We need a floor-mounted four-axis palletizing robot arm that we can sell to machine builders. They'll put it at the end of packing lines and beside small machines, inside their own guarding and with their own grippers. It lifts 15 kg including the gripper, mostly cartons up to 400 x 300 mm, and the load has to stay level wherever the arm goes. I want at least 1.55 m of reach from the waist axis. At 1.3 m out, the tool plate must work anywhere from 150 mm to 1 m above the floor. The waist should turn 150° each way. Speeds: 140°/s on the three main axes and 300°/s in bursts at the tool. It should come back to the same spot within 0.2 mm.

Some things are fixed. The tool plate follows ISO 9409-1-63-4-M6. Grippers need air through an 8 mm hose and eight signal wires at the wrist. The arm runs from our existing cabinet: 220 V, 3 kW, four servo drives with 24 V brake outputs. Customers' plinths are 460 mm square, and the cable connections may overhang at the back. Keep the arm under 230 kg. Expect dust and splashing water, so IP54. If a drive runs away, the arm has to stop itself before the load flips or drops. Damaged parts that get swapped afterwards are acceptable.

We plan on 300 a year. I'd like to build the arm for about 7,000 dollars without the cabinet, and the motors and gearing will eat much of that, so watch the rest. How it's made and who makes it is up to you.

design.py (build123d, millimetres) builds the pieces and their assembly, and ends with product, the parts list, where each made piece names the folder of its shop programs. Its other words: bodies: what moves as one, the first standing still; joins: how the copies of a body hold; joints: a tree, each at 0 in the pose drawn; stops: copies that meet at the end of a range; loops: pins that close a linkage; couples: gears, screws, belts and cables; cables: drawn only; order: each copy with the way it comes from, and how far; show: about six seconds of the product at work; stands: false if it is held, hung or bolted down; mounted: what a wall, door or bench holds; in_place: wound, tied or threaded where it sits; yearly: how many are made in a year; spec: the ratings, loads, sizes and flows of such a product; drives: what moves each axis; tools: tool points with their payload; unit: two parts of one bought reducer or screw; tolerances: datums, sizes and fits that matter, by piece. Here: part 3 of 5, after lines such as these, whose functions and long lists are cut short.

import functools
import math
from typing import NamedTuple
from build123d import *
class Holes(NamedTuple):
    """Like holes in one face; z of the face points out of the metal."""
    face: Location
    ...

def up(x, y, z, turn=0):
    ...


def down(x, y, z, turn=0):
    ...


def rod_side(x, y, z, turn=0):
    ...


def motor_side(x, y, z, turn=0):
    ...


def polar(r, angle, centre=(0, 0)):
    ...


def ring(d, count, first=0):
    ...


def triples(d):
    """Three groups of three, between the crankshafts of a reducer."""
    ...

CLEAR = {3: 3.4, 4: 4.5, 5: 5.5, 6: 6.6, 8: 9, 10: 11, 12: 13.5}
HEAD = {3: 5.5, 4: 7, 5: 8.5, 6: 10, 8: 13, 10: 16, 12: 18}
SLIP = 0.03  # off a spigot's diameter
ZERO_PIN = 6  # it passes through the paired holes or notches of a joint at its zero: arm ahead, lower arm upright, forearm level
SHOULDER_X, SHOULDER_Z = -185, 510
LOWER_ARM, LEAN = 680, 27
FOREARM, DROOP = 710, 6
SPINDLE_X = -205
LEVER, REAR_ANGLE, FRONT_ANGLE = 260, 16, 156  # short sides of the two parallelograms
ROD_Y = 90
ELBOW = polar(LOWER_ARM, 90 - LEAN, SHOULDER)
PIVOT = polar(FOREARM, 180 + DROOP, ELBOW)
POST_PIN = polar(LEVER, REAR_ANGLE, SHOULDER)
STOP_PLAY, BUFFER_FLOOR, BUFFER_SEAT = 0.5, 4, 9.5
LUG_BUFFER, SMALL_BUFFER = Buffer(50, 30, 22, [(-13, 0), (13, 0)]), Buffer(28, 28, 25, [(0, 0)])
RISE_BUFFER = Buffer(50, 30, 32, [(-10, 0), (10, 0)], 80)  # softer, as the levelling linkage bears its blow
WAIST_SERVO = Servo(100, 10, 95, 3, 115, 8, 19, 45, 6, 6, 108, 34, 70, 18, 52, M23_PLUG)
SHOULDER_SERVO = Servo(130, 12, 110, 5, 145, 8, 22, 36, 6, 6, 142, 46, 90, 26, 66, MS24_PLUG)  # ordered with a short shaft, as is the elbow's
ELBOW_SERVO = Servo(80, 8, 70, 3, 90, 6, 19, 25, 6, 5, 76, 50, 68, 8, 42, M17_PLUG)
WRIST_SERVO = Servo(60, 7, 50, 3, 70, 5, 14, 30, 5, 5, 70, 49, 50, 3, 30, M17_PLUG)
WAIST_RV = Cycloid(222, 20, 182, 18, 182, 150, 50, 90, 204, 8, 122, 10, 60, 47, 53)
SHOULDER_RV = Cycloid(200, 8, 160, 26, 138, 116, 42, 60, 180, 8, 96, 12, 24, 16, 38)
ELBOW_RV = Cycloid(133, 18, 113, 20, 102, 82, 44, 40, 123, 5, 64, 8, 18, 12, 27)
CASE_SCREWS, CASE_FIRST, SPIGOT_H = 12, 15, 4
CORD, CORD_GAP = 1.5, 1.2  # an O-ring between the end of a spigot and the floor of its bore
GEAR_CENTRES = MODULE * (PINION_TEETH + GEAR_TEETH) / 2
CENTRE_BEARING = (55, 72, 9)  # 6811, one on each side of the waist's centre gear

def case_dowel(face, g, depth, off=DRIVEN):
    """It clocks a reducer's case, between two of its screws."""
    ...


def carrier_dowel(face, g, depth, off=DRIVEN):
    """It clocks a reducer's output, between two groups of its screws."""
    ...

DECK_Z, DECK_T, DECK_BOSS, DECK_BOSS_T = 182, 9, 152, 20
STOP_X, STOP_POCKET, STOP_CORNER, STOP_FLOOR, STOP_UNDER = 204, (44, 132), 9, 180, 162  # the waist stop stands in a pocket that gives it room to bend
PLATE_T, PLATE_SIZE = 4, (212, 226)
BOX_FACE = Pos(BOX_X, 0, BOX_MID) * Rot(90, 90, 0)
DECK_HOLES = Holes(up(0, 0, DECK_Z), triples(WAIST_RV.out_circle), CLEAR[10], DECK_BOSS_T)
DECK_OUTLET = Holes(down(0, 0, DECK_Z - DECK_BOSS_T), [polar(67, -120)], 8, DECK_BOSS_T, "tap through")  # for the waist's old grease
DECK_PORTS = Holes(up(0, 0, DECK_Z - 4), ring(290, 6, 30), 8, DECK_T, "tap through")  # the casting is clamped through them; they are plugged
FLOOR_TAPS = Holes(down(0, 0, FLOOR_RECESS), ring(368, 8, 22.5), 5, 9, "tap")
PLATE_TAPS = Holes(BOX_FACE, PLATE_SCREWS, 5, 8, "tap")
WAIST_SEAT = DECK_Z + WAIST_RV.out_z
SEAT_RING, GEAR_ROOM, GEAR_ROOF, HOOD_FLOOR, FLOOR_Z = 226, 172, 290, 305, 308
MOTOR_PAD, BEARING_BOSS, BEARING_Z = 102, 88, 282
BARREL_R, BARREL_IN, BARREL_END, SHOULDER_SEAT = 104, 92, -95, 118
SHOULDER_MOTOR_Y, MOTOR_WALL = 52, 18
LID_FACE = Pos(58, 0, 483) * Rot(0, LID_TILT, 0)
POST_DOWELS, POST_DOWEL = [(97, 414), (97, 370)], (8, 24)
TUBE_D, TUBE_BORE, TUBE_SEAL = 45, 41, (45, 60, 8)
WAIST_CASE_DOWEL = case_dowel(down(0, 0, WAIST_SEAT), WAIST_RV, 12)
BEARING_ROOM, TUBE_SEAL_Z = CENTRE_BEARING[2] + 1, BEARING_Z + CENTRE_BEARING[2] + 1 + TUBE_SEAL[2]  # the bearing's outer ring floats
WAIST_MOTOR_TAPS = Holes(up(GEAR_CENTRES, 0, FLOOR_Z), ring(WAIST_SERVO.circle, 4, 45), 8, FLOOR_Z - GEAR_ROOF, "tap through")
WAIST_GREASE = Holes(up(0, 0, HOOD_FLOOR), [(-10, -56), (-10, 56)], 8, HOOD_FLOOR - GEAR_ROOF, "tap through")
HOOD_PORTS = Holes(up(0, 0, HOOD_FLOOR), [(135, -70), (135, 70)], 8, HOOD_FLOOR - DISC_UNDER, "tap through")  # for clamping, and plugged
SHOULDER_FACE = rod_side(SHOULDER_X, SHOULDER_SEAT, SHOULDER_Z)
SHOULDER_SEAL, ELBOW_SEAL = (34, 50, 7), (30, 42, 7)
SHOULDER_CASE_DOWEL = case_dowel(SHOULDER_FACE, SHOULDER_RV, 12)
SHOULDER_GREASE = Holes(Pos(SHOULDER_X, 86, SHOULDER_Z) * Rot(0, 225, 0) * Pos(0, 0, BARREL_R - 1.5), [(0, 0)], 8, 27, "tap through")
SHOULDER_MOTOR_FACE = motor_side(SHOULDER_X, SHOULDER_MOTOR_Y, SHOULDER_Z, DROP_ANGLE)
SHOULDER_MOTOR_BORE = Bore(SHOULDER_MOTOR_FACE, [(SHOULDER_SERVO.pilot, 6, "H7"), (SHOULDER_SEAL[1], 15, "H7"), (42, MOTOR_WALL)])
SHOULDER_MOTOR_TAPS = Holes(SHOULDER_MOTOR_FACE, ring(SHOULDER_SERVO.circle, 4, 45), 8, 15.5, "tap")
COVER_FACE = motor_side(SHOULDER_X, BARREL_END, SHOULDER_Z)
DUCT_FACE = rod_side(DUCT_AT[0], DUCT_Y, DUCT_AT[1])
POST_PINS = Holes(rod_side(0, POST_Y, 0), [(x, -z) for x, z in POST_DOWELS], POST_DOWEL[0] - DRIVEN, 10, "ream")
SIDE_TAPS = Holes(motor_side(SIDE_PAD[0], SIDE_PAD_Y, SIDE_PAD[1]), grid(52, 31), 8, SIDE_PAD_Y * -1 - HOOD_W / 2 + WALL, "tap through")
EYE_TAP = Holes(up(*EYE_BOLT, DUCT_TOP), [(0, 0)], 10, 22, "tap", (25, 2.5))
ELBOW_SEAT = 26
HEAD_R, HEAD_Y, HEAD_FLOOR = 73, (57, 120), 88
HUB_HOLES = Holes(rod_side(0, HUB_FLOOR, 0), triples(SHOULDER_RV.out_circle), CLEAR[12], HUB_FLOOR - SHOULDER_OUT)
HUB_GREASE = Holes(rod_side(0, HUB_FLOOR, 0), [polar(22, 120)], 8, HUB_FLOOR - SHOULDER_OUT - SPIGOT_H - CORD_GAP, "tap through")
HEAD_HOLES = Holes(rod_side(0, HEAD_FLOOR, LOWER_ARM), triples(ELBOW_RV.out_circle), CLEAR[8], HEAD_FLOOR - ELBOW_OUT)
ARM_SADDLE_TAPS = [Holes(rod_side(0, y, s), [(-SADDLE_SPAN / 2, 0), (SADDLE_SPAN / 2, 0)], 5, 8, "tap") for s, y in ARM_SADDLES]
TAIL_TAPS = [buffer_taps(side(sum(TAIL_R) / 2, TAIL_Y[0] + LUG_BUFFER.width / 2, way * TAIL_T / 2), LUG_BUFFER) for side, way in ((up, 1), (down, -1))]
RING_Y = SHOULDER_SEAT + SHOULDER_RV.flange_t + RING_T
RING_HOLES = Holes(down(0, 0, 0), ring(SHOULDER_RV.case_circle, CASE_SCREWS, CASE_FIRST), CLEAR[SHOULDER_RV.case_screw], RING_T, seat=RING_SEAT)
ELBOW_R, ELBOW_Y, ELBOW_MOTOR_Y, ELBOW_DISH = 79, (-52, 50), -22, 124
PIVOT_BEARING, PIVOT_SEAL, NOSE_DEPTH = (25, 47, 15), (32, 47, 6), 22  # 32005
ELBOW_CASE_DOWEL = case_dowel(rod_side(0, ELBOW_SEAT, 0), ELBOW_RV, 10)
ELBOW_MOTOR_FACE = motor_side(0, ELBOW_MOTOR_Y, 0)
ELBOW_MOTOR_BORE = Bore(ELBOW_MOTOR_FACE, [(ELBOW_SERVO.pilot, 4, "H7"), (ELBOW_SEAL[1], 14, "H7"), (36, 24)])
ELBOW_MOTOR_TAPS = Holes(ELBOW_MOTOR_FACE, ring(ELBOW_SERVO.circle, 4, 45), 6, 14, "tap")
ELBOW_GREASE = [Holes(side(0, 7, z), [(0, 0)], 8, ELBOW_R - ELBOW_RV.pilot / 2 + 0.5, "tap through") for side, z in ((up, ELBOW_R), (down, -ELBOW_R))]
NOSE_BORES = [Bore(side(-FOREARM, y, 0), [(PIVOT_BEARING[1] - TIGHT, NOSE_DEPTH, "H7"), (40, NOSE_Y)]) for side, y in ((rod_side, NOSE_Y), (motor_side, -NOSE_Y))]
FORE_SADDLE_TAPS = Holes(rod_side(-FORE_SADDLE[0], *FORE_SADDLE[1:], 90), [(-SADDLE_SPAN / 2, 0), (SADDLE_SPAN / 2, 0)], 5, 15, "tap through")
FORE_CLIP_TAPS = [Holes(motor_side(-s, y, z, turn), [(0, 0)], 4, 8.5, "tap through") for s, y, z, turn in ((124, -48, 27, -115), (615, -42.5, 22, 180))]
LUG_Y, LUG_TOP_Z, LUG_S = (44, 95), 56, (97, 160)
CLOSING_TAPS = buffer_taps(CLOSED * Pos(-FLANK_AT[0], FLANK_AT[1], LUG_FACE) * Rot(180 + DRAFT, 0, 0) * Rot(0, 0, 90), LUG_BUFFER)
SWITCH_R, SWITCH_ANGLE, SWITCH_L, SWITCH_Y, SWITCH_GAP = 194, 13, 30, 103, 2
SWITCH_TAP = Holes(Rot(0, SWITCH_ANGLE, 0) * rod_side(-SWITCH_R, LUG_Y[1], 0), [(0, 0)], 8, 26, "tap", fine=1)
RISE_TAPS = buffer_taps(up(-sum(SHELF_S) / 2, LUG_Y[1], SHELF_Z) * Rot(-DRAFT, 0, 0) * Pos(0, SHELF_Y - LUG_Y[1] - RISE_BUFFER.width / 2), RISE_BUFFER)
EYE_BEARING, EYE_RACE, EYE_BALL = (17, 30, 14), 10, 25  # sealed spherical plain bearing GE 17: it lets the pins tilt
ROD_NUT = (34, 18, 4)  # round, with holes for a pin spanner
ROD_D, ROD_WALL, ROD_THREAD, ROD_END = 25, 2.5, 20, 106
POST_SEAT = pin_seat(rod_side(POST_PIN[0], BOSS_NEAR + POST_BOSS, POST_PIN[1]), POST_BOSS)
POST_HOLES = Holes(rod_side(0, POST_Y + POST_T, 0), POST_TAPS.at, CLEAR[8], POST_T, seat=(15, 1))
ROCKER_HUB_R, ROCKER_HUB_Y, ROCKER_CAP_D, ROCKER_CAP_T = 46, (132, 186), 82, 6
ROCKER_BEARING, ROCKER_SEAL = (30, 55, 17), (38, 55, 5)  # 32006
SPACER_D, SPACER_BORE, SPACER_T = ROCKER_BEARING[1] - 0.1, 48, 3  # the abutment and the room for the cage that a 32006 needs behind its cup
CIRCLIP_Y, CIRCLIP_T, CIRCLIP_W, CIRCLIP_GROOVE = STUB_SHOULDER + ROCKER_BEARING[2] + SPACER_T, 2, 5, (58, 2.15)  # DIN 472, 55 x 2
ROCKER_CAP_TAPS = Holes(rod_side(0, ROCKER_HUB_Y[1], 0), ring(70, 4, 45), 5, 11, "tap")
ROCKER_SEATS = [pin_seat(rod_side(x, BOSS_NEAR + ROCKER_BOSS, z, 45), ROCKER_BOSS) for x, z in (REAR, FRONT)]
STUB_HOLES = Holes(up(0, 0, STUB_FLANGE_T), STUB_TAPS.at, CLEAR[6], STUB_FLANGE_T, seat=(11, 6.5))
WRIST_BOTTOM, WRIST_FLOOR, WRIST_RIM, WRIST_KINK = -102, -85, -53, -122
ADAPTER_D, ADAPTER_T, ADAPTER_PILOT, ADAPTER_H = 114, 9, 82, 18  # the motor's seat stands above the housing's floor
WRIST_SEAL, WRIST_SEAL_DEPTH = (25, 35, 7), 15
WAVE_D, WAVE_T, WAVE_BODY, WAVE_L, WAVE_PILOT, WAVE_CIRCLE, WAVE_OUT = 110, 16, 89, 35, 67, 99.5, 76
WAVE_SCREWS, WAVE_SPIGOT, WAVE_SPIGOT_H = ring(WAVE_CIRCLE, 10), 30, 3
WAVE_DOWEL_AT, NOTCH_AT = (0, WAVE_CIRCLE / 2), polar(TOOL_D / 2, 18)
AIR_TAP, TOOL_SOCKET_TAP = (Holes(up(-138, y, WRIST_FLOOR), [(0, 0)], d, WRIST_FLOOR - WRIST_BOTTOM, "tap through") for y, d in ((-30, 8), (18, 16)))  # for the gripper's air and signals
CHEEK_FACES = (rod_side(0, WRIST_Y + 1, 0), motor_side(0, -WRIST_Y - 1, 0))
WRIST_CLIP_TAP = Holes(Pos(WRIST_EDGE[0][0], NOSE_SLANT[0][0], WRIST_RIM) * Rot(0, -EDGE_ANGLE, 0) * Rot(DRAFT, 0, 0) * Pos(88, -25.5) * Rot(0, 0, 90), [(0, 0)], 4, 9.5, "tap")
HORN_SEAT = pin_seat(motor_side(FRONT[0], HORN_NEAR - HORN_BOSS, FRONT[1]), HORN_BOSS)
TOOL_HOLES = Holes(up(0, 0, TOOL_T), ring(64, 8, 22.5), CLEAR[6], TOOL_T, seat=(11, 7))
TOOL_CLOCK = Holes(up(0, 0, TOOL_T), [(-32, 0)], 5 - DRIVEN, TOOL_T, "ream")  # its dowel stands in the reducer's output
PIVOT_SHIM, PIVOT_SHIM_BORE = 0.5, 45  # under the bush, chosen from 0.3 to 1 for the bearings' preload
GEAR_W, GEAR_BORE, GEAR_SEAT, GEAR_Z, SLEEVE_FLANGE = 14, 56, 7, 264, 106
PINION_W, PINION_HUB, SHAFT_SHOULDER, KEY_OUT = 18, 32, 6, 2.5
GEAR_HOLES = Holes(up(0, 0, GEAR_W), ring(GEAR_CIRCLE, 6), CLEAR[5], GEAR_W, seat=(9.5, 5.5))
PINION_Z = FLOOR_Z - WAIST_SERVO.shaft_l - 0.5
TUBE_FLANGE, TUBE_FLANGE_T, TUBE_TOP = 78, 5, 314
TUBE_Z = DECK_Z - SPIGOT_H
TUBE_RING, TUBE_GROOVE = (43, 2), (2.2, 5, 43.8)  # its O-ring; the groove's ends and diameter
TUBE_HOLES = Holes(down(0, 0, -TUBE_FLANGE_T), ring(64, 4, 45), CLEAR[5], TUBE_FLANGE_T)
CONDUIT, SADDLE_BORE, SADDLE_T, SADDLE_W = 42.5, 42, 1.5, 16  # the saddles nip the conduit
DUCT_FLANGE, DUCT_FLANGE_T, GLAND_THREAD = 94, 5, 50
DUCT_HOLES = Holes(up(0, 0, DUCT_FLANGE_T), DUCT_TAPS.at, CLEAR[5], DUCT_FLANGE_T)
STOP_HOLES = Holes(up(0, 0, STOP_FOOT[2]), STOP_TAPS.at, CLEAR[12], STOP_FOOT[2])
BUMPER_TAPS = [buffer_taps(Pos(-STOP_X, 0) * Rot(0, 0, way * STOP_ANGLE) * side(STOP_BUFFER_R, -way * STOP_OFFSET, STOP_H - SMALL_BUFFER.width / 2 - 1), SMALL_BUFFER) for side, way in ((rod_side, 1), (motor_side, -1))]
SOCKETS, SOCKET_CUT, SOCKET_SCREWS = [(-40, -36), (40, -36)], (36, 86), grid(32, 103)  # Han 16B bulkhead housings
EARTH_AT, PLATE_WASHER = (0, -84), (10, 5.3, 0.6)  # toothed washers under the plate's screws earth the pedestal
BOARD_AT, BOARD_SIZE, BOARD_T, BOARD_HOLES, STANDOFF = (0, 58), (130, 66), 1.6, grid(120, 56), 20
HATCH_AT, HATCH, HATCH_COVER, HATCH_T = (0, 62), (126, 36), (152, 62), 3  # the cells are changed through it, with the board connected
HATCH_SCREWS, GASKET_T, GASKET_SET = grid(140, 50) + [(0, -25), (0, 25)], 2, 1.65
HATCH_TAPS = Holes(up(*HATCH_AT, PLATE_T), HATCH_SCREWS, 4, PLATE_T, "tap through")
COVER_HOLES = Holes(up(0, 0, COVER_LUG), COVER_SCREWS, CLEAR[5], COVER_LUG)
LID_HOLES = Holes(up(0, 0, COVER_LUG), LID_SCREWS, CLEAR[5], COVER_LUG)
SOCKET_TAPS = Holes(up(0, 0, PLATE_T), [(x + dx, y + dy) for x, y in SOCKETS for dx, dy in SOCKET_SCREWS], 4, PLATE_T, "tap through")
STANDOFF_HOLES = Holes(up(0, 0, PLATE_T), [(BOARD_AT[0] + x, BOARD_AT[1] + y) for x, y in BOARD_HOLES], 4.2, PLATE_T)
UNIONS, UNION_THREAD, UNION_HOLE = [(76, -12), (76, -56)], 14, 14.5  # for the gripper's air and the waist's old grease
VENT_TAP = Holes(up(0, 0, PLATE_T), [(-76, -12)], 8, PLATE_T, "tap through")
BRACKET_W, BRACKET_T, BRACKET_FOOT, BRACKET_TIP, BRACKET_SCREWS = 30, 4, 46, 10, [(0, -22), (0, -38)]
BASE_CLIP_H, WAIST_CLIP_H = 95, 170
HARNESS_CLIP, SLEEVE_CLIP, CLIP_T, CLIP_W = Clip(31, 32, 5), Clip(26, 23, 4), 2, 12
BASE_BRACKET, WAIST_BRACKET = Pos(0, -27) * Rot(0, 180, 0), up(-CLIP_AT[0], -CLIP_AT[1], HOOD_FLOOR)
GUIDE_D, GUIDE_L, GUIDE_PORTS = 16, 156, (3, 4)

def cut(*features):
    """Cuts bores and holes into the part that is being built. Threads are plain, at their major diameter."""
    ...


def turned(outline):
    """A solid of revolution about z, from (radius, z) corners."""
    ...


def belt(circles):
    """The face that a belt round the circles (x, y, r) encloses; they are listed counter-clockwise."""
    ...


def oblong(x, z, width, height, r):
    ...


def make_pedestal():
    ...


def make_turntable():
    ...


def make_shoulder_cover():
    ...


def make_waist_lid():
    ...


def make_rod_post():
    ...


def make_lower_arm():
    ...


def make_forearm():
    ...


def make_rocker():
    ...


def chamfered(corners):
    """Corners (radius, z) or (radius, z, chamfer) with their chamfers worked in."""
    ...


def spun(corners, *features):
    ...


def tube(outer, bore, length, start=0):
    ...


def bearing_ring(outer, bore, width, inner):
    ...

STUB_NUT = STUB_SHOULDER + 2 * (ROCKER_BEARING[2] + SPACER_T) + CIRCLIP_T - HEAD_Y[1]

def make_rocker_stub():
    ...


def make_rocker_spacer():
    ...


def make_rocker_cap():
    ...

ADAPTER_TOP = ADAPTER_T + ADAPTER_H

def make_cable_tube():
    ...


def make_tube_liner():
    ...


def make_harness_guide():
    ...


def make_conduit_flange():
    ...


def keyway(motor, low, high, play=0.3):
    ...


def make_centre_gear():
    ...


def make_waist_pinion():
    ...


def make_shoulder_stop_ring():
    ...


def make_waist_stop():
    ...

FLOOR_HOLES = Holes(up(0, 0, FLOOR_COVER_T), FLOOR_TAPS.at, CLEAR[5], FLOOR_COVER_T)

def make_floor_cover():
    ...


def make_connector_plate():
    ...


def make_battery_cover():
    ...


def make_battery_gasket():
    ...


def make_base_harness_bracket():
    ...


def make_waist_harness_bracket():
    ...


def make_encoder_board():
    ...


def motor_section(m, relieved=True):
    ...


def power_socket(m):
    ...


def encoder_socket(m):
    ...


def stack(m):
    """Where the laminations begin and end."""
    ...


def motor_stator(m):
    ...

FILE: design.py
def motor_winding(m):
    front, rear = stack(m)
    r, outer = m.rotor_d / 2 + 0.5, m.frame * 0.4
    return spun([(r, front), (r + 1.5, front), (r + 1.5, front + 7, 2), (outer - 1.5, front + 7, 2), (outer - 1.5, front), (outer, front),
                 (outer, rear), (outer - 1.5, rear), (outer - 1.5, rear - 7, 2), (r + 1.5, rear - 7, 2), (r + 1.5, rear), (r, rear)])


def motor_bearing(m):
    return tube(m.shaft + 22, m.shaft + 6.06, m.flange + 3)


def motor_rotor(m):
    front, rear = stack(m)
    r, disc, end = m.shaft / 2 + 3, -m.stator_l - m.flange - 12, -m.stator_l - m.brake_l + 10
    with BuildPart() as part:
        add(turned(chamfered([(0, m.shaft_l), (m.shaft / 2 - 0.005, m.shaft_l, 0.6), (m.shaft / 2 - 0.005, SHAFT_SHOULDER), (r, SHAFT_SHOULDER), (r, front), (m.rotor_d / 2, front), (m.rotor_d / 2, rear), (r, rear),
                              (r, disc + 3), (m.frame * 0.3, disc + 3), (m.frame * 0.3, disc), (4, disc), (4, end), (m.frame * 0.2, end), (m.frame * 0.2, end - 1.5), (0, end - 1.5)])))
        add(keyway(m, SHAFT_SHOULDER + 3, m.shaft_l - 2, 0))
        cut(Holes(up(0, 0, m.shaft_l), [(0, 0)], m.end_screw, 16))
    return part.part


END_COVER = 5  # its seam runs round the brake, and four sunk screws hold it


def motor_brake(m):
    top, relieved = -m.stator_l, motor_section(m)
    disc, end, seat = top - m.flange - 12, top - m.brake_l, m.shaft / 2 + 11
    with BuildPart() as part:
        extrude(Pos(0, 0, top) * relieved, -m.brake_l)
        add(turned([(0, top), (seat, top), (seat, top - m.flange - 3), (seat - 4, top - m.flange - 3), (seat - 4, disc + 3.3), (m.frame * 0.3 + 1, disc + 3.3), (m.frame * 0.3 + 1, disc - 0.3),
                    (6, disc - 0.3), (6, end + 13), (m.frame * 0.2 + 3, end + 13), (m.frame * 0.2 + 3, end), (0, end)]), mode=Mode.SUBTRACT)
        extrude(Pos(0, 0, end + END_COVER) * (relieved - relieved.scale(1 - 1 / m.frame)), 0.5, mode=Mode.SUBTRACT)
        heads = Holes(down(0, 0, end), ring(m.frame - 1, 4, 28), HEAD[3] + 1, 3)
        cut(Holes(encoder_socket(m), [(0, 0)], 9, 4), heads)
        add([heads.face * Pos(*p, -heads.depth) * cap_screw(3, 8) for p in heads.at])
    return part.part


def motor_encoder(m):
    top, r = -m.stator_l - m.brake_l, m.frame * 0.2 + 2.5
    return spun([(0, top + 7.5), (r, top + 7.5), (r, top), (m.encoder_d / 2, top), (m.encoder_d / 2, top - m.encoder_l, 2), (0, top - m.encoder_l)])


def plug(nose, width, height):
    """An angle plug; its lead leaves toward -x."""
    with BuildPart() as part:
        Box(width + 4, width, height, align=(Align.CENTER, Align.CENTER, Align.MIN))
        fillet(part.edges().filter_by(Axis.Z), 2)
        add(Pos(0, 0, -4) * Solid.make_cylinder(nose / 2, 4))
    return part.part


def power_plug(p):
    with BuildPart() as part:
        add(turned(chamfered([(0, -4), (p.nose / 2, -4, 0.5), (p.nose / 2, 0), (p.d / 2, 0, 0.5), (p.d / 2, p.height + p.neck / 2 + 2, p.d / 5), (0, p.height + p.neck / 2 + 2)])))
        add(Pos(0, 0, p.height) * Rot(0, -90, 0) * turned(chamfered([(0, 0), (p.neck / 2, 0), (p.neck / 2, p.reach, 1.5), (0, p.reach)])))
    return part.part


ENCODER_PLUG = (9, 14, 11)


# Bought: cycloidal reducers. Their flanges are ordered to these sizes; teeth and rollers are left out, and discs and crankshafts ride on the carrier

def levels(g):
    """Back of the case; then where the rear bearing, the discs and the output flange begin."""
    back = -g.pilot_l
    return back, back + 10, back + 22, back + 41.5


def case_bore(g):
    return g.out_d + (18 if g is WAIST_RV else 14)


def cranks(g):
    return ring(2 * g.crank_r, 3)


def crank_d(g):
    return round(g.out_d / 9)


def case_holes(g):
    return Holes(up(0, 0, g.flange_t), ring(g.case_circle, CASE_SCREWS, CASE_FIRST), CLEAR[g.case_screw], g.flange_t)


def carrier_taps(g):
    return Holes(up(0, 0, g.out_z), triples(g.out_circle), g.out_screw, g.out_screw * 1.7, "tap")


CARRIER_TUBE_TAPS = Holes(up(0, 0, WAIST_RV.out_z + SPIGOT_H), TUBE_HOLES.at, 5, 9, "tap")
CARRIER_OUTLET = Holes(up(0, 0, WAIST_RV.out_z), DECK_OUTLET.at, 6, WAIST_RV.out_z - levels(WAIST_RV)[3])
DOWELS = {"Output": (8, 14, 10), "Case": (8, 11, 17), "Elbow case": (5, 9, 15), "Wrist case": (5, 7, 23), "Tool flange": (5, 10, 6)}  # diameter, shank and head of the diamond pins


def reducer_case(g):
    back, hold, discs, out = levels(g)
    r, pilot = case_bore(g) / 2, g.pilot / 2 - 0.008
    return spun([(r, back), (pilot, back, 1), (pilot, -9), (pilot - 1.6, -9), (pilot - 1.6, -6.2), (pilot, -6.2), (pilot, 0), (g.flange_d / 2, 0, 0.8), (g.flange_d / 2, g.flange_t, 0.8), (g.nose / 2, g.flange_t), (g.nose / 2, g.out_z - 3, 1),
                 (r, g.out_z - 3), (r, out), (r - 2.5, out), (r - 2.5, discs - 1), (r, discs - 1)], case_holes(g), case_dowel(up(0, 0, g.flange_t), g, g.flange_t, 0))


def reducer_o_ring(g):
    return Pos(0, 0, -7.6) * Solid.make_torus(g.pilot / 2 - 0.8, 1)


def posts(g):
    return ring(2 * g.crank_r + 6, 3, 60)


def reducer_carrier(g):
    back, hold, discs, out = levels(g)
    r, top, bore = g.out_d / 2, g.out_z + SPIGOT_H, g.sun / 2 + 1 if g is WAIST_RV else g.hollow / 2
    with BuildPart() as part:
        add(turned([(bore, hold), (r, hold), (r, discs - 0.5), (bore, discs - 0.5)] + [(bore, hold + 10), (CENTRE_BEARING[1] / 2, hold + 10), (CENTRE_BEARING[1] / 2, hold + 1), (bore, hold + 1)] * (g is WAIST_RV)))
        add([up(*p, discs - 1) * Solid.make_cylinder(crank_d(g) * 0.85, out - discs + 2) for p in posts(g)])
        add(turned(chamfered([(g.hollow / 2, out), (r, out), (r, g.out_z, 0.6), (g.spigot / 2 - 0.01, g.out_z), (g.spigot / 2 - 0.01, top, 0.6), (g.hollow / 2, top)])))
        add([up(*p, hold) * Solid.make_cylinder(crank_d(g) / 2, out - hold + 6) for p in cranks(g)], mode=Mode.SUBTRACT)
        cut(carrier_taps(g), carrier_dowel(up(0, 0, g.out_z), g, DOWELS["Output"][2] + 1, 0), *[CARRIER_TUBE_TAPS, CARRIER_OUTLET] if g is WAIST_RV else [])
    return part.part


THROW = 1.2


def reducer_disc(g):
    with BuildPart() as part:
        with BuildSketch():
            Circle(case_bore(g) / 2 - 2.7 - THROW)
            Circle(g.hollow / 2 + 2 * THROW, mode=Mode.SUBTRACT)
            with Locations(*cranks(g)):
                Circle(crank_d(g) / 2 + 3, mode=Mode.SUBTRACT)
            with Locations(*posts(g)):
                Circle(crank_d(g) * 0.85 + THROW + 0.4, mode=Mode.SUBTRACT)
        extrude(amount=9)
    return part.part


def reducer_crank(g):
    back, hold, discs, out = levels(g)
    with BuildPart() as part:
        add(up(0, 0, back + 1) * Solid.make_cylinder(min(g.crank_r - g.sun / 2, case_bore(g) / 2 - g.crank_r) - 0.2, 7))
        add(up(0, 0, back + 8) * Solid.make_cylinder(crank_d(g) / 2, out - back - 2))
        add([up(way * THROW, 0, discs + 9.5 * (way < 0)) * Solid.make_cylinder(crank_d(g) / 2 + 3, 9) for way in (1, -1)])
    return part.part


def reducer_bearing(g):
    return tube(case_bore(g), g.out_d + 0.06, 11)


def lip_seal(bore, outer, width):
    """Its lip is drawn free, smaller than the shaft that it runs on."""
    a, b, lip = bore / 2, outer / 2, 0.85 if bore > 80 else 0.4
    return spun([(a, 0), (b, 0), (b, width), (b - 1.5, width), (b - 1.5, 1.5), (a + 1.5, 1.5), (a + 1.5, width - 1), (a, width - 1), (a - lip, width - 2), (a, width - 3.5)])


def input_length(m, reach):
    return reach + 20


def input_gear(g, m, seal, reach):
    """In the motor's frame; reach is the way from the motor's face to the back of the case. It hangs free on the motor's shaft."""
    tip = input_length(m, reach)
    with BuildPart() as part:
        add(turned(chamfered([(m.shaft / 2, SHAFT_SHOULDER + 0.5, 0.5), (seal[0] / 2, SHAFT_SHOULDER + 0.5, 0.8), (seal[0] / 2, reach + 0.5), (g.sun / 2, reach + 0.5), (g.sun / 2, reach + 9.5), (g.hollow / 2 - 1, reach + 9.5),
                              (g.hollow / 2 - 1, tip), (CLEAR[m.end_screw] / 2, tip), (CLEAR[m.end_screw] / 2, m.shaft_l), (m.shaft / 2, m.shaft_l)])))
        add(keyway(m, 0, m.shaft_l - 1), mode=Mode.SUBTRACT)
    return part.part


SHOULDER_REACH = SHOULDER_SEAT - SHOULDER_RV.pilot_l - SHOULDER_MOTOR_Y
ELBOW_REACH = ELBOW_SEAT - ELBOW_RV.pilot_l - ELBOW_MOTOR_Y
SLEEVE_TAPS = Holes(up(0, 0, 0), GEAR_HOLES.at, 5, 10, "tap through")


def waist_sleeve():
    """The hollow input of the waist reducer; z = 0 is the seat of the centre gear."""
    g, back, r = WAIST_RV, WAIST_SEAT + WAIST_RV.pilot_l - GEAR_Z, CENTRE_BEARING[0] / 2 - 0.03
    return spun([(g.hollow / 2, 6), (GEAR_BORE / 2 - 0.01, 6, 0.5), (GEAR_BORE / 2 - 0.01, 0), (SLEEVE_FLANGE / 2, 0), (SLEEVE_FLANGE / 2, -10), (g.sun / 2, -10), (g.sun / 2, back - 10.95),
                 (r, back - 10.95), (r, back - 20.05), (r + 2, back - 20.05), (r + 2, back - 21.3), (g.hollow / 2, back - 21.3)], SLEEVE_TAPS)


# Bought: strain wave unit, size 25; z = 0 is the seat of its case

SPLINE_R, CUP_L, ROLLER_Z, WAVE_SEAL = 31, 22, 27, (WAVE_OUT, 83, 4)
WAVE_TAPS = Holes(up(0, 0, WAVE_L + 1), TOOL_HOLES.at, 6, 8, "tap")
WAVE_CAM = (ADAPTER_TOP + 2, ADAPTER_TOP + 12)  # from the motor's face

def wave_case():
    r = WAVE_OUT / 2 + 0.2
    return spun([(SPLINE_R, -3), (WAVE_PILOT / 2 - 0.01, -3, 0.4), (WAVE_PILOT / 2 - 0.01, 0), (WAVE_D / 2, 0, 0.6), (WAVE_D / 2, WAVE_T, 0.6), (WAVE_BODY / 2, WAVE_T), (WAVE_BODY / 2, WAVE_L, 0.6),
                 (WAVE_SEAL[1] / 2, WAVE_L), (WAVE_SEAL[1] / 2, WAVE_L - WAVE_SEAL[2]), (r, WAVE_L - WAVE_SEAL[2]),
                 (r, ROLLER_Z + 2.6), (r + 2.6, ROLLER_Z), (r, ROLLER_Z - 2.6), (r, CUP_L - 1), (SPLINE_R + 2, CUP_L - 1), (SPLINE_R + 2, 13), (SPLINE_R, 13)], Holes(up(0, 0, WAVE_T), WAVE_SCREWS, CLEAR[5], WAVE_T),
                Holes(up(0, 0, WAVE_T), [WAVE_DOWEL_AT], 5, WAVE_T), Holes(up(0, 0, WAVE_L), [NOTCH_AT], ZERO_PIN, 12))


def wave_rollers():
    r = WAVE_OUT / 2 + 0.2
    return spun([(r, ROLLER_Z + 2.6), (r + 2.6, ROLLER_Z), (r, ROLLER_Z - 2.6), (r - 2.6, ROLLER_Z)])


def wave_output():
    r = WAVE_OUT / 2
    return spun([(6, CUP_L), (r, CUP_L), (r, ROLLER_Z - 2.45), (r - 2.45, ROLLER_Z), (r, ROLLER_Z + 2.45), (r, WAVE_L + 1), (WAVE_SPIGOT / 2 - 0.01, WAVE_L + 1), (WAVE_SPIGOT / 2 - 0.01, WAVE_L + 1 + WAVE_SPIGOT_H, 0.4), (6, WAVE_L + 1 + WAVE_SPIGOT_H)],
                WAVE_TAPS, Holes(WAVE_TAPS.face, TOOL_CLOCK.at, 5, 7))


def wave_flexspline():
    r = SPLINE_R - 0.2
    return spun([(r - 0.8, 0), (r, 0), (r, CUP_L - 1.2), (16, CUP_L - 1.2), (16, CUP_L), (8, CUP_L), (8, CUP_L - 3), (16, CUP_L - 3), (16, CUP_L - 2), (r - 0.8, CUP_L - 2)])


def wave_generator():
    m = WRIST_SERVO
    with BuildPart() as part:
        with BuildSketch(Plane.XY.offset(WAVE_CAM[0])):
            Ellipse(SPLINE_R - 1.1, SPLINE_R - 1.9)
        extrude(amount=WAVE_CAM[1] - WAVE_CAM[0])
        add(turned(chamfered([(0, SHAFT_SHOULDER + 0.5), (WRIST_SEAL[0] / 2, SHAFT_SHOULDER + 0.5, 0.8), (WRIST_SEAL[0] / 2, WAVE_CAM[1]), (0, WAVE_CAM[1])])))
        add([Solid.make_cylinder(m.shaft / 2, m.shaft_l), Solid.make_cylinder(CLEAR[5] / 2, 50), keyway(m, 0, m.shaft_l - 1)], mode=Mode.SUBTRACT)
    return part.part


# Bought: bearings, fasteners and fittings

def tapered_cone(d, outer, w):
    t = (outer - d) / 2
    return spun([(d / 2, 0, 0.6), (d / 2 + 0.45 * t - 0.03, 0), (d / 2 + 0.8 * t - 0.03, w), (d / 2, w, 0.6)])


def tapered_cup(d, outer, w):
    t = (outer - d) / 2
    return spun([(d / 2 + 0.45 * t, 0), (outer / 2, 0, 0.5), (outer / 2, w), (d / 2 + 0.8 * t, w)])


def centre_bearing_ring(inner):
    """The balls are one ring, on the inner race"""
    bore, outer, width = CENTRE_BEARING
    balls = Pos(0, 0, width / 2) * Solid.make_torus((bore + outer) / 4, 2.4 if inner else 2.43)
    with BuildPart() as part:
        add(bearing_ring(bore + 5.5, bore, width, True) if inner else bearing_ring(outer, outer - 5.5, width, False))
        add(balls, mode=Mode.ADD if inner else Mode.SUBTRACT)
    return part.part


def eye_bearing_ring(inner):
    """Its middle is the origin."""
    with BuildPart() as part:
        if inner:
            add(tube(EYE_BALL + 2, EYE_BEARING[0], EYE_BEARING[2], -EYE_BEARING[2] / 2))
            Sphere(EYE_BALL / 2, mode=Mode.INTERSECT)
        else:
            add(Pos(0, 0, -EYE_RACE / 2) * bearing_ring(EYE_BEARING[1], EYE_BEARING[0], EYE_RACE, False))
            Sphere(EYE_BALL / 2 + 0.03, mode=Mode.SUBTRACT)
    return part.part


def hex_socket(across, top, depth):
    return Solid.extrude(Face(Wire.make_polygon([(*p, top) for p in ring(across / math.cos(math.pi / 6), 6)])), (0, 0, -depth))


KEY = {3: 2.5, 4: 3, 5: 4, 6: 5, 8: 6, 10: 8, 12: 10}


@functools.cache
def cap_screw(d, length):
    with BuildPart() as part:
        add(turned(chamfered([(0, -length), (d / 2, -length, 0.5), (d / 2, 0), (HEAD[d] / 2, 0), (HEAD[d] / 2, d, d / 12), (0, d)])))
        add(hex_socket(KEY[d], d, 0.55 * d), mode=Mode.SUBTRACT)
    return part.part


def button_screw(d, length):
    with BuildPart() as part:
        add(turned(chamfered([(0, -length), (d / 2, -length, 0.5), (d / 2, 0), (0.875 * d, 0), (0.875 * d, 0.1 * d), (0.72 * d, 0.35 * d), (0.42 * d, 0.55 * d), (0, 0.55 * d)])))
        add(hex_socket(5, 0.55 * d, 0.35 * d), mode=Mode.SUBTRACT)
    return part.part


def o_ring(bore, cord):
    return Solid.make_torus((bore + cord) / 2, cord / 2)


def p_clip(clip):
    """Its screw lies along y; the harness runs along z."""
    with BuildPart() as part:
        with BuildSketch():
            with Locations((clip.tab, clip.d / 2 + CLIP_T)):
                Circle(clip.d / 2 + CLIP_T)
            with Locations((-clip.screw - 2, 0)):
                Rectangle(clip.tab + clip.screw + 2, CLIP_T, align=Align.MIN)
            with Locations((clip.tab, clip.d / 2 + CLIP_T)):
                Circle(clip.d / 2, mode=Mode.SUBTRACT)
        extrude(amount=CLIP_W / 2, both=True)
        cut(Holes(rod_side(0, CLIP_T, 0), [(0, 0)], clip.screw + 0.3, CLIP_T))
    return part.part


def fitting(thread_d, thread_l, across, body_d, height, bore=0):
    """A screw-in body with a hexagon; its thread points to -z."""
    with BuildPart() as part:
        add(turned(chamfered([(0, -thread_l), (thread_d / 2, -thread_l, 0.6), (thread_d / 2, 0), (body_d / 2, 0), (body_d / 2, height, 1), (0, height)])))
        add(hex_socket(across, 5, 5))
        if bore:
            cut(Holes(up(0, 0, height), [(0, 0)], bore, height + thread_l))
    return part.part


PUSH_IN, UNION, TOOL_SOCKET, VENT, RELIEF_VALVE = (8, 8, 14, 13, 20, 5), (UNION_THREAD, 22, 17, 14, 12, 8), (16, 19, 19, 16, 10), (8, 7, 12, 11, 8), (8, 8, 11, 11, 20)


def ring_terminal():
    with BuildPart() as part:
        extrude(belt([(0, 0, 5.5), (-14, 0, 3)]), 0.8, dir=(0, 0, 1))
        add(Pos(-19, 0, 2.8) * Rot(0, 90, 0) * Solid.make_cylinder(2.6, 9))
        cut(Holes(up(0, 0, 0.8), [(0, 0)], 6.4, 0.8))
    return part.part


def grease_plug(d, length=8):
    with BuildPart() as part:
        add(turned(chamfered([(0, -length), (d / 2, -length, 0.6), (d / 2, 0), (0, 0)])))
        add(hex_socket(d / 2, 0, 0.4 * d), mode=Mode.SUBTRACT)
    return part.part


def hex_nut(d, across, height):
    with BuildPart() as part:
        add(hex_socket(across, height, height))
        add(turned(chamfered([(d / 2, 0), (across * 0.6, 0, across * 0.1), (across * 0.6, height, across * 0.1), (d / 2, height)])), mode=Mode.INTERSECT)
    return part.part


def rod_nut():
    outer, height, pin = ROD_NUT
    holes = [Holes(Rot(0, 0, angle) * Pos(outer / 2, 0, height / 2) * Rot(0, 90, 0), [(0, 0)], pin, pin) for angle in range(45, 360, 90)]
    return spun([(ROD_THREAD / 2, 0), (outer / 2, 0, 1), (outer / 2, height, 1), (ROD_THREAD / 2, height)], *holes)


def locknut(d, outer, height):
    with BuildPart() as part:
        add(tube(outer, d, height))
        with PolarLocations(outer / 2, 4):
            Box(4, 4, 2 * height, mode=Mode.SUBTRACT)
    return part.part


def circlip():
    r = CIRCLIP_GROOVE[0] / 2
    with BuildPart() as part:
        with BuildSketch():
            Circle(r)
            Circle(r - CIRCLIP_W, mode=Mode.SUBTRACT)
            with Locations((r, 0)):
                Rectangle(r, 14, mode=Mode.SUBTRACT)
            with Locations(*[polar(r - 3, angle) for angle in (-22, 22)]):
                Circle(1.25, mode=Mode.SUBTRACT)
        extrude(amount=CIRCLIP_T)
    return part.part


def dowel(d, length):
    return spun([(0, 0), (d / 2, 0, d / 10), (d / 2, length, d / 10), (0, length)])


def diamond_pin(d, shank, head):
    """Its shank, below z = 0, is pressed in. Its head is relieved along x, the way to the pilot, so that two lands clock the part and the pilot alone centres it."""
    r, land = d / 2 - SLIP, d / 10
    with BuildPart() as part:
        add(spun([(0, -shank), (d / 2, -shank, d / 10), (d / 2, -0.5), (r, -0.5), (r, head, d / 10), (0, head)]))
        with BuildSketch(Plane.XY.offset(-0.5)):
            Polygon((land, -r), (0.7 * r, 0), (land, r), (d, r), (d, -r), align=None)
            mirror(about=Plane.YZ)
        extrude(amount=head + 1, dir=(0, 0, 1), mode=Mode.SUBTRACT)
    return part.part


def buffer(b):
    with BuildPart() as part:
        extrude(oblong(0, 0, b.length, b.width, 2), b.height)
        cut(Holes(up(0, 0, b.height), b.screws, CLEAR[5], b.height, seat=(BUFFER_SEAT, b.height - BUFFER_FLOOR)))
    return part.part


def eye_bolt():
    with BuildPart() as part:
        add(turned([(0, -17), (5, -17), (5, 0), (12, 0), (11, 5), (6, 10), (0, 10)]))
        add(Pos(0, 0, 27) * Rot(90, 0, 0) * Solid.make_torus(16, 5))
    return part.part


GLAND_L = 34


def conduit_gland():
    return spun([(20, -DUCT_FLANGE_T - 4), (GLAND_THREAD / 2, -DUCT_FLANGE_T - 4), (GLAND_THREAD / 2, 0), (32, 0), (32, 9), (29, 9), (29, 16), (31, 16), (31, GLAND_L, 3), (CONDUIT / 2, GLAND_L), (CONDUIT / 2, 6), (20, 6)])


def base_socket():
    with BuildPart() as part:
        extrude(oblong(0, 0, 43, 113, 4), 5)
        extrude(Pos(0, 0, 5) * oblong(0, 0, 43, 93, 5), 23)
        extrude(oblong(0, 0, SOCKET_CUT[0] - 2, SOCKET_CUT[1] - 2, 3), -PLATE_T - 15)
        extrude(Pos(0, 0, 28) * oblong(0, 0, 35, 85, 3), -14, mode=Mode.SUBTRACT)
        cut(Holes(up(0, 0, 5), SOCKET_SCREWS, CLEAR[4], 5))
    return part.part


# Where the links stand

AT_ARM = Pos(SHOULDER_X, 0, SHOULDER_Z) * Rot(0, LEAN, 0)
AT_ROCKER = Pos(ELBOW[0], 0, ELBOW[1])
AT_FORE = AT_ROCKER * Rot(0, -DROOP, 0)
AT_WRIST = Pos(PIVOT[0], 0, PIVOT[1])
FLIP = Rot(180, 0, 0)
WAIST_UNIT = down(0, 0, WAIST_SEAT)
SHOULDER_CARRIER = AT_ARM * rod_side(0, SHOULDER_SEAT, 0)
ELBOW_CASE, ELBOW_CARRIER = AT_FORE * rod_side(0, ELBOW_SEAT, 0), AT_ARM * rod_side(0, ELBOW_SEAT, LOWER_ARM)
WAVE_UNIT = AT_WRIST * down(SPINDLE_X, 0, WRIST_BOTTOM - ADAPTER_T)
AT_TOOL = WAVE_UNIT * Pos(0, 0, WAVE_L + 1)
WAIST_MOTOR = down(GEAR_CENTRES, 0, FLOOR_Z)
SHOULDER_MOTOR = SHOULDER_MOTOR_FACE * FLIP
ELBOW_MOTOR = AT_FORE * ELBOW_MOTOR_FACE * Rot(180, 0, 180)
WRIST_MOTOR = AT_WRIST * down(SPINDLE_X, 0, WRIST_BOTTOM + ADAPTER_H)
MOTORS = [(WAIST_MOTOR, WAIST_SERVO, -90), (SHOULDER_MOTOR, SHOULDER_SERVO, 0), (ELBOW_MOTOR, ELBOW_SERVO, 90), (WRIST_MOTOR, WRIST_SERVO, 0)]  # with the turn of their plugs
POWER_PLUGS = [place * power_socket(m) * Rot(0, 0, turn) for place, m, turn in MOTORS]
ENCODER_PLUGS = [place * encoder_socket(m) * Rot(0, 0, turn) for place, m, turn in MOTORS]
PIN_PLACES = [POST_SEAT[0].face, AT_ROCKER * ROCKER_SEATS[0][0].face, AT_ROCKER * ROCKER_SEATS[1][0].face, AT_WRIST * HORN_SEAT[0].face]
REAR_PIN, FRONT_PIN, HORN_PIN = polar(LEVER, REAR_ANGLE, ELBOW), polar(LEVER, FRONT_ANGLE, ELBOW), polar(LEVER, FRONT_ANGLE, PIVOT)
EYES = [motor_side(POST_PIN[0], ROD_Y, POST_PIN[1], 90 - LEAN), motor_side(REAR_PIN[0], ROD_Y, REAR_PIN[1], 270 - LEAN),
        motor_side(FRONT_PIN[0], ROD_Y, FRONT_PIN[1], 180 + DROOP), rod_side(HORN_PIN[0], ROD_Y, HORN_PIN[1], -DROOP)]
SHANKS = [eye * Rot(0, 90, 0) for eye in EYES]
PIN_ENDS = [eye * Pos(0, 0, EYE_BEARING[2] / 2) for eye in EYES]
ROCKER_SPACERS = [AT_ROCKER * motor_side(0, CIRCLIP_Y, 0), AT_ROCKER * rod_side(0, CIRCLIP_Y + CIRCLIP_T, 0)]
ROCKER_BEARINGS = [place * Pos(0, 0, SPACER_T) for place in ROCKER_SPACERS]
PIVOT_BEARINGS = [AT_FORE * bore.face * Pos(0, 0, -NOSE_DEPTH) for bore in NOSE_BORES]
AT_STUB = AT_ARM * rod_side(0, HEAD_Y[1], LOWER_ARM)
SADDLES = [AT_ARM * taps.face for taps in ARM_SADDLE_TAPS] + [AT_FORE * FORE_SADDLE_TAPS.face]
AT_BOARD = BOX_FACE * Pos(*BOARD_AT, PLATE_T - STANDOFF) * Rot(0, 180, 0)
AT_HATCH, AT_SWITCH = BOX_FACE * HATCH_TAPS.face, AT_FORE * SWITCH_TAP.face
AT_STOP, AT_RING = up(STOP_X, 0, STOP_FLOOR), motor_side(SHOULDER_X, RING_Y, SHOULDER_Z)
WAIST_BUFFERS = [(AT_STOP, taps) for taps in BUMPER_TAPS]
LUG_BUFFERS = [(AT_ARM, taps) for taps in TAIL_TAPS] + [(AT_FORE, CLOSING_TAPS)]
RISE_SEAT = (AT_FORE, RISE_TAPS)
SWITCH_TAIL = AT_SWITCH * Pos(0, 0, SWITCH_Y - LUG_Y[1] - SWITCH_L)
AT_UNIONS = [BOX_FACE * Pos(*p, PLATE_T) for p in UNIONS]
AT_BUSH = AT_WRIST * CHEEK_FACES[1] * Pos(0, 0, PIVOT_SHIM)
AT_EARTH = BOX_FACE * Pos(*EARTH_AT) * FLIP
BRACKETS = [BOX_FACE * BASE_BRACKET, WAIST_BRACKET]
CLIPS = [place * Pos(0, 0, h) for place, h in zip(BRACKETS, (BASE_CLIP_H, WAIST_CLIP_H))]
SLEEVE_CLIP_SEATS = [AT_FORE * taps.face for taps in FORE_CLIP_TAPS] + [AT_WRIST * WRIST_CLIP_TAP.face]
SLEEVE_CLIPS = [place * Rot(90, 0, 0) for place in SLEEVE_CLIP_SEATS]


def over(place, holes, height=0):
    """The places of the screws in a pattern of holes: on the counterbore's floor, or that high above the face."""
    return [place * holes.face * Pos(*p, height - (holes.seat[1] if holes.seat else 0)) for p in holes.at]


GREASE_PLUGS = over(Location(), WAIST_GREASE) + over(Location(), SHOULDER_GREASE, -1) + [place for port in ELBOW_GREASE for place in over(AT_FORE, port, -1)]
GUIDE_SCREWS = [over(Location(), DECK_PORTS)[k] for k in GUIDE_PORTS]
BLANKING_PLUGS = [port for k, port in enumerate(over(Location(), DECK_PORTS)) if k not in GUIDE_PORTS] + over(Location(), HOOD_PORTS) + over(Location(), SIDE_TAPS, -3)
BUFFER_SCREWS = [screw for place, taps in WAIST_BUFFERS + LUG_BUFFERS + [RISE_SEAT] for screw in over(place, taps, BUFFER_FLOOR)]
PUSH_INS = over(Location(), DECK_OUTLET) + over(AT_WRIST, AIR_TAP)
AT_TOOL_SOCKET = AT_WRIST * TOOL_SOCKET_TAP.face
OUTPUT_DOWELS = [place * down(g.out_circle / 2, 0, g.out_z) for place, g in ((WAIST_UNIT, WAIST_RV), (SHOULDER_CARRIER, SHOULDER_RV), (ELBOW_CARRIER, ELBOW_RV))]
CASE_DOWELS = [over(Location(), holes)[0] for holes in (WAIST_CASE_DOWEL, SHOULDER_CASE_DOWEL)]


def discs(place, g):
    return [place * Pos(way * THROW, 0, levels(g)[2] + 9.5 * (way < 0)) for way in (1, -1)]


def main_bearings(place, g):
    return [place * Pos(0, 0, levels(g)[k]) for k in (1, 3)]


def motor_bearings(place, m):
    return [place * Pos(0, 0, -m.flange - 6), place * Pos(0, 0, -m.stator_l - m.flange - 3)]


def each(places, piece):
    return [place * piece for place in places]


if __name__ == "__main__":
    here = Location()
    assembly = Compound(children=[
        here * make_pedestal(),  # Pedestal-1
        FLOOR_TAPS.face * make_floor_cover(),  # Floor cover-1
        *each(over(FLOOR_TAPS.face, FLOOR_HOLES), cap_screw(5, 8)),  # Floor screw with thread lock
        *each(BLANKING_PLUGS, grease_plug(8)),  # Blanking plug
        *each(GUIDE_SCREWS, grease_plug(8, 25)),  # Guide screw with thread sealant
        *each([place * Pos(0, 0, -DECK_T) for place in GUIDE_SCREWS], make_harness_guide()),  # Harness guide
        *each(OUTPUT_DOWELS, diamond_pin(*DOWELS["Output"])),  # Output dowel
        *each(CASE_DOWELS, diamond_pin(*DOWELS["Case"])),  # Case dowel
        *each(PUSH_INS, fitting(*PUSH_IN)),  # Push-in fitting
        AT_STOP * make_waist_stop(),  # Waist stop-1
        *each(over(AT_STOP, STOP_HOLES), cap_screw(12, 35)),  # Stop screw
        *each([place * taps.face for place, taps in WAIST_BUFFERS], buffer(SMALL_BUFFER)),  # Waist buffer
        *each(BUFFER_SCREWS, cap_screw(5, 10)),  # Buffer screw with thread lock
        BOX_FACE * make_connector_plate(),  # Connector plate-1
        *each(over(here, PLATE_TAPS, PLATE_T), tube(*PLATE_WASHER)),  # Plate lock washer
        *each(over(here, PLATE_TAPS, PLATE_T + PLATE_WASHER[2]), cap_screw(5, 10)),  # Plate screw
        BOX_FACE * Pos(*SOCKETS[0], PLATE_T) * base_socket(),  # Power socket-1
        BOX_FACE * Pos(*SOCKETS[1], PLATE_T) * base_socket(),  # Signal socket-1
        *each(over(BOX_FACE, SOCKET_TAPS, 5), cap_screw(4, 10)),  # Socket screw
        *each(AT_UNIONS, fitting(*UNION)),  # Bulkhead union
        *each([place * Pos(0, 0, -PLATE_T) * FLIP for place in AT_UNIONS], hex_nut(UNION_THREAD, 17, 4)),  # Bulkhead nut
        over(BOX_FACE, VENT_TAP)[0] * fitting(*VENT),  # Vent-1
        BOX_FACE * Pos(*EARTH_AT, PLATE_T) * FLIP * spun([(0, 0), (3, 0), (3, 16, 0.5), (0, 16)]),  # Earth stud-1
        AT_EARTH * tube(11, 6.4, 0.7),  # Earth lock washer-1
        AT_EARTH * Pos(0, 0, 0.7) * ring_terminal(),  # Earth terminal-1
        AT_EARTH * Pos(0, 0, 1.5) * hex_nut(6, 10, 5.2),  # Earth nut-1
        BRACKETS[0] * make_base_harness_bracket(),  # Base harness bracket-1
        BRACKETS[1] * make_waist_harness_bracket(),  # Waist harness bracket-1
        *each([place * Pos(*p, BRACKET_T) for place in BRACKETS for p in BRACKET_SCREWS], cap_screw(4, 8)),  # Bracket screw
        *each(CLIPS, p_clip(HARNESS_CLIP)),  # Harness clip
        *each([place * rod_side(0, CLIP_T, 0) for place in CLIPS], cap_screw(5, 14)),  # Clip screw
        *each([place * motor_side(0, -BRACKET_T, 0) for place in CLIPS], hex_nut(5, 8, 6.2)),  # Clip nut
        *each([BOX_FACE * Pos(*p, PLATE_T) * FLIP for p in STANDOFF_HOLES.at], tube(4.2, 3, STANDOFF)),  # Standoff
        AT_BOARD * make_encoder_board(),  # Encoder board-1
        *each([AT_BOARD * Pos(*p, BOARD_T) for p in BOARD_HOLES], cap_screw(3, 8)),  # Board screw
        AT_HATCH * make_battery_gasket(),  # Battery gasket-1
        AT_HATCH * Pos(0, 0, GASKET_SET) * make_battery_cover(),  # Battery cover-1
        *each(over(BOX_FACE, HATCH_TAPS, GASKET_SET + HATCH_T), cap_screw(4, 10)),  # Battery cover screw
        up(0, 0, TUBE_Z) * make_cable_tube(),  # Cable tube-1
        up(0, 0, TUBE_Z + sum(TUBE_GROOVE[:2]) / 2) * o_ring(*TUBE_RING),  # Tube O-ring-1
        up(0, 0, TUBE_TOP) * make_tube_liner(),  # Tube liner-1
        *each(over(up(0, 0, TUBE_Z), TUBE_HOLES), cap_screw(5, 12)),  # Tube screw
        *each([place * FLIP for place in over(here, DECK_HOLES, -DECK_BOSS_T)], cap_screw(10, 35)),  # Deck screw

        WAIST_UNIT * reducer_case(WAIST_RV),  # Waist reducer case-1
        WAIST_UNIT * reducer_carrier(WAIST_RV),  # Waist reducer carrier-1
        *each(discs(WAIST_UNIT, WAIST_RV), reducer_disc(WAIST_RV)),  # Waist reducer disc
        *each([WAIST_UNIT * Pos(*p) for p in cranks(WAIST_RV)], reducer_crank(WAIST_RV)),  # Waist reducer crankshaft
        *each(main_bearings(WAIST_UNIT, WAIST_RV), reducer_bearing(WAIST_RV)),  # Waist main bearing
        WAIST_UNIT * Pos(0, 0, WAIST_RV.out_z - 3) * FLIP * lip_seal(WAIST_RV.out_d, case_bore(WAIST_RV), 6),  # Waist output seal-1
        WAIST_UNIT * reducer_o_ring(WAIST_RV),  # Waist O-ring-1
        up(0, 0, GEAR_Z) * waist_sleeve(),  # Waist input sleeve-1
        WAIST_UNIT * Pos(0, 0, levels(WAIST_RV)[1] + 1) * tube(CENTRE_BEARING[1], CENTRE_BEARING[0], CENTRE_BEARING[2]),  # Waist input bearing-1
        *each(over(WAIST_UNIT, case_holes(WAIST_RV)), cap_screw(8, 35)),  # Waist case screw
        up(0, 0, GEAR_Z) * make_centre_gear(),  # Centre gear-1
        *each(over(up(0, 0, GEAR_Z), GEAR_HOLES), cap_screw(5, 16)),  # Gear screw with thread lock
        up(0, 0, BEARING_Z) * centre_bearing_ring(True),  # Centre bearing inner ring-1
        up(0, 0, BEARING_Z) * centre_bearing_ring(False),  # Centre bearing outer ring-1
        here * make_turntable(),  # Turntable-1
        up(0, 0, TUBE_SEAL_Z) * FLIP * lip_seal(*TUBE_SEAL),  # Tube seal-1
        WAIST_MOTOR * motor_stator(WAIST_SERVO),  # Waist motor stator-1
        WAIST_MOTOR * motor_winding(WAIST_SERVO),  # Waist motor winding-1

        *each(motor_bearings(WAIST_MOTOR, WAIST_SERVO), motor_bearing(WAIST_SERVO)),  # Waist motor bearing
        WAIST_MOTOR * motor_brake(WAIST_SERVO),  # Waist brake-1
        WAIST_MOTOR * motor_encoder(WAIST_SERVO),  # Waist encoder-1
        WAIST_MOTOR * motor_rotor(WAIST_SERVO),  # Waist motor rotor-1
        up(GEAR_CENTRES, 0, PINION_Z) * make_waist_pinion(),  # Waist pinion-1
        down(GEAR_CENTRES, 0, PINION_Z) * tube(22, 6.6, 2),  # Pinion washer-1
        down(GEAR_CENTRES, 0, PINION_Z - 2) * cap_screw(6, 16),  # Pinion screw with thread lock-1
        *each(over(here, WAIST_MOTOR_TAPS, WAIST_SERVO.flange), cap_screw(8, 20)),  # Waist motor screw with thread sealant
        WAIST_MOTOR * Pos(0, 0, WAIST_SERVO.pilot_h + CORD_GAP / 2) * o_ring(WAIST_SERVO.pilot - 4, CORD),  # Waist motor O-ring-1
        LID_FACE * make_waist_lid(),  # Waist lid-1
        *each(over(LID_FACE, LID_HOLES), cap_screw(5, 16)),  # Lid screw
        DUCT_FACE * make_conduit_flange(),  # Conduit flange-1
        *each(over(DUCT_FACE, DUCT_HOLES), cap_screw(5, 12)),  # Conduit flange screw
        DUCT_FACE * Pos(0, 0, DUCT_FLANGE_T) * conduit_gland(),  # Conduit gland-1
        over(here, EYE_TAP)[0] * Rot(0, 0, 35) * eye_bolt(),  # Eye bolt-1
        here * make_rod_post(),  # Rod post-1
        *each(over(here, POST_HOLES), cap_screw(8, 35)),  # Post screw
        *each(over(here, POST_PINS, -POST_PINS.depth), dowel(*POST_DOWEL)),  # Post dowel

        SHOULDER_MOTOR * motor_stator(SHOULDER_SERVO),  # Shoulder motor stator-1
        SHOULDER_MOTOR * motor_winding(SHOULDER_SERVO),  # Shoulder motor winding-1
        *each(motor_bearings(SHOULDER_MOTOR, SHOULDER_SERVO), motor_bearing(SHOULDER_SERVO)),  # Shoulder motor bearing
        SHOULDER_MOTOR * motor_brake(SHOULDER_SERVO),  # Shoulder brake-1
        SHOULDER_MOTOR * motor_encoder(SHOULDER_SERVO),  # Shoulder encoder-1
        SHOULDER_MOTOR * motor_rotor(SHOULDER_SERVO),  # Shoulder motor rotor-1
        *each(over(here, SHOULDER_MOTOR_TAPS, SHOULDER_SERVO.flange), cap_screw(8, 25)),  # Shoulder motor screw
        SHOULDER_MOTOR * Pos(0, 0, SHOULDER_MOTOR_BORE.steps[1][1] - SHOULDER_SEAL[2]) * lip_seal(*SHOULDER_SEAL),  # Shoulder input seal-1
        COVER_FACE * make_shoulder_cover(),  # Shoulder cover-1
        *each(over(COVER_FACE, COVER_HOLES), cap_screw(5, 16)),  # Cover screw
        SHOULDER_FACE * reducer_case(SHOULDER_RV),  # Shoulder reducer case-1
        SHOULDER_CARRIER * reducer_carrier(SHOULDER_RV),  # Shoulder reducer carrier-1
        *each(discs(SHOULDER_CARRIER, SHOULDER_RV), reducer_disc(SHOULDER_RV)),  # Shoulder reducer disc
        *each([SHOULDER_CARRIER * Pos(*p) for p in cranks(SHOULDER_RV)], reducer_crank(SHOULDER_RV)),  # Shoulder reducer crankshaft
        *each(main_bearings(SHOULDER_FACE, SHOULDER_RV), reducer_bearing(SHOULDER_RV)),  # Shoulder main bearing
        SHOULDER_FACE * Pos(0, 0, SHOULDER_RV.out_z - 3) * FLIP * lip_seal(SHOULDER_RV.out_d, case_bore(SHOULDER_RV), 6),  # Shoulder output seal-1
        SHOULDER_FACE * reducer_o_ring(SHOULDER_RV),  # Shoulder O-ring-1
        SHOULDER_MOTOR * input_gear(SHOULDER_RV, SHOULDER_SERVO, SHOULDER_SEAL, SHOULDER_REACH),  # Shoulder input gear-1
        SHOULDER_MOTOR * Pos(0, 0, input_length(SHOULDER_SERVO, SHOULDER_REACH)) * cap_screw(6, 35),  # Shoulder input screw with thread lock-1
        AT_RING * make_shoulder_stop_ring(),  # Shoulder stop ring-1
        *each(over(AT_RING, RING_HOLES), cap_screw(8, 25)),  # Shoulder case screw
        *each([place * taps.face for place, taps in LUG_BUFFERS], buffer(LUG_BUFFER)),  # Lug buffer
        AT_FORE * RISE_TAPS.face * buffer(RISE_BUFFER),  # Rise buffer-1
        SHOULDER_CARRIER * Pos(0, 0, SHOULDER_RV.out_z + SPIGOT_H + CORD_GAP / 2) * o_ring(SHOULDER_RV.spigot - 4, CORD),  # Hub O-ring-1
        AT_ARM * make_lower_arm(),  # Lower arm-1
        *each(over(AT_ARM, HUB_HOLES), cap_screw(12, 50)),  # Hub screw
        over(AT_ARM, HUB_GREASE)[0] * fitting(*RELIEF_VALVE),  # Grease relief valve-1
        *each(GREASE_PLUGS, grease_plug(8)),  # Grease plug

        ELBOW_CASE * reducer_case(ELBOW_RV),  # Elbow reducer case-1
        ELBOW_CARRIER * reducer_carrier(ELBOW_RV),  # Elbow reducer carrier-1
        *each(discs(ELBOW_CARRIER, ELBOW_RV), reducer_disc(ELBOW_RV)),  # Elbow reducer disc
        *each([ELBOW_CARRIER * Pos(*p) for p in cranks(ELBOW_RV)], reducer_crank(ELBOW_RV)),  # Elbow reducer crankshaft
        *each(main_bearings(ELBOW_CASE, ELBOW_RV), reducer_bearing(ELBOW_RV)),  # Elbow main bearing
        ELBOW_CASE * Pos(0, 0, ELBOW_RV.out_z - 3) * FLIP * lip_seal(ELBOW_RV.out_d, case_bore(ELBOW_RV), 6),  # Elbow output seal-1
        ELBOW_CASE * reducer_o_ring(ELBOW_RV),  # Elbow O-ring-1
        ELBOW_MOTOR * input_gear(ELBOW_RV, ELBOW_SERVO, ELBOW_SEAL, ELBOW_REACH),  # Elbow input gear-1
        ELBOW_MOTOR * Pos(0, 0, input_length(ELBOW_SERVO, ELBOW_REACH)) * cap_screw(5, 35),  # Elbow input screw with thread lock-1
        over(AT_FORE, ELBOW_CASE_DOWEL)[0] * diamond_pin(*DOWELS["Elbow case"]),  # Elbow case dowel-1
        *each(over(ELBOW_CASE, case_holes(ELBOW_RV)), cap_screw(5, 30)),  # Elbow case screw
        ELBOW_CARRIER * Pos(0, 0, ELBOW_RV.out_z + SPIGOT_H + CORD_GAP / 2) * o_ring(ELBOW_RV.spigot - 4, CORD),  # Head O-ring-1
        *each(over(AT_ARM, HEAD_HOLES), cap_screw(8, 30)),  # Head screw
        SWITCH_TAIL * dowel(SWITCH_TAP.d, SWITCH_L),  # Rise switch-1
        AT_SWITCH * hex_nut(SWITCH_TAP.d, 13, 4),  # Switch nut-1
        AT_FORE * make_forearm(),  # Forearm-1
        ELBOW_MOTOR * motor_stator(ELBOW_SERVO),  # Elbow motor stator-1
        ELBOW_MOTOR * motor_winding(ELBOW_SERVO),  # Elbow motor winding-1
        *each(motor_bearings(ELBOW_MOTOR, ELBOW_SERVO), motor_bearing(ELBOW_SERVO)),  # Elbow motor bearing
        ELBOW_MOTOR * motor_brake(ELBOW_SERVO),  # Elbow brake-1
        ELBOW_MOTOR * motor_encoder(ELBOW_SERVO),  # Elbow encoder-1
        ELBOW_MOTOR * motor_rotor(ELBOW_SERVO),  # Elbow motor rotor-1
        *each(over(AT_FORE, ELBOW_MOTOR_TAPS, ELBOW_SERVO.flange), cap_screw(6, 20)),  # Elbow motor screw
        ELBOW_MOTOR * Pos(0, 0, ELBOW_MOTOR_BORE.steps[1][1] - ELBOW_SEAL[2]) * lip_seal(*ELBOW_SEAL),  # Elbow input seal-1

        AT_STUB * make_rocker_stub(),  # Rocker stub-1
        *each(over(AT_STUB, STUB_HOLES), cap_screw(6, 16)),  # Stub screw with thread lock
        AT_ROCKER * make_rocker(),  # Rocker-1
        AT_ROCKER * rod_side(0, CIRCLIP_Y, 0) * circlip(),  # Rocker circlip-1
        *each(ROCKER_SPACERS, make_rocker_spacer()),  # Rocker spacer
        *each(ROCKER_BEARINGS, tapered_cone(*ROCKER_BEARING)),  # Rocker bearing cone
        *each(ROCKER_BEARINGS, tapered_cup(*ROCKER_BEARING)),  # Rocker bearing cup
        AT_ROCKER * rod_side(0, ROCKER_HUB_Y[0] + 0.5, 0) * lip_seal(*ROCKER_SEAL),  # Rocker seal-1
        AT_STUB * Pos(0, 0, STUB_NUT) * locknut(ROCKER_BEARING[0], 45, 7),  # Rocker locknut-1
        AT_ROCKER * ROCKER_CAP_TAPS.face * make_rocker_cap(),  # Rocker cap-1
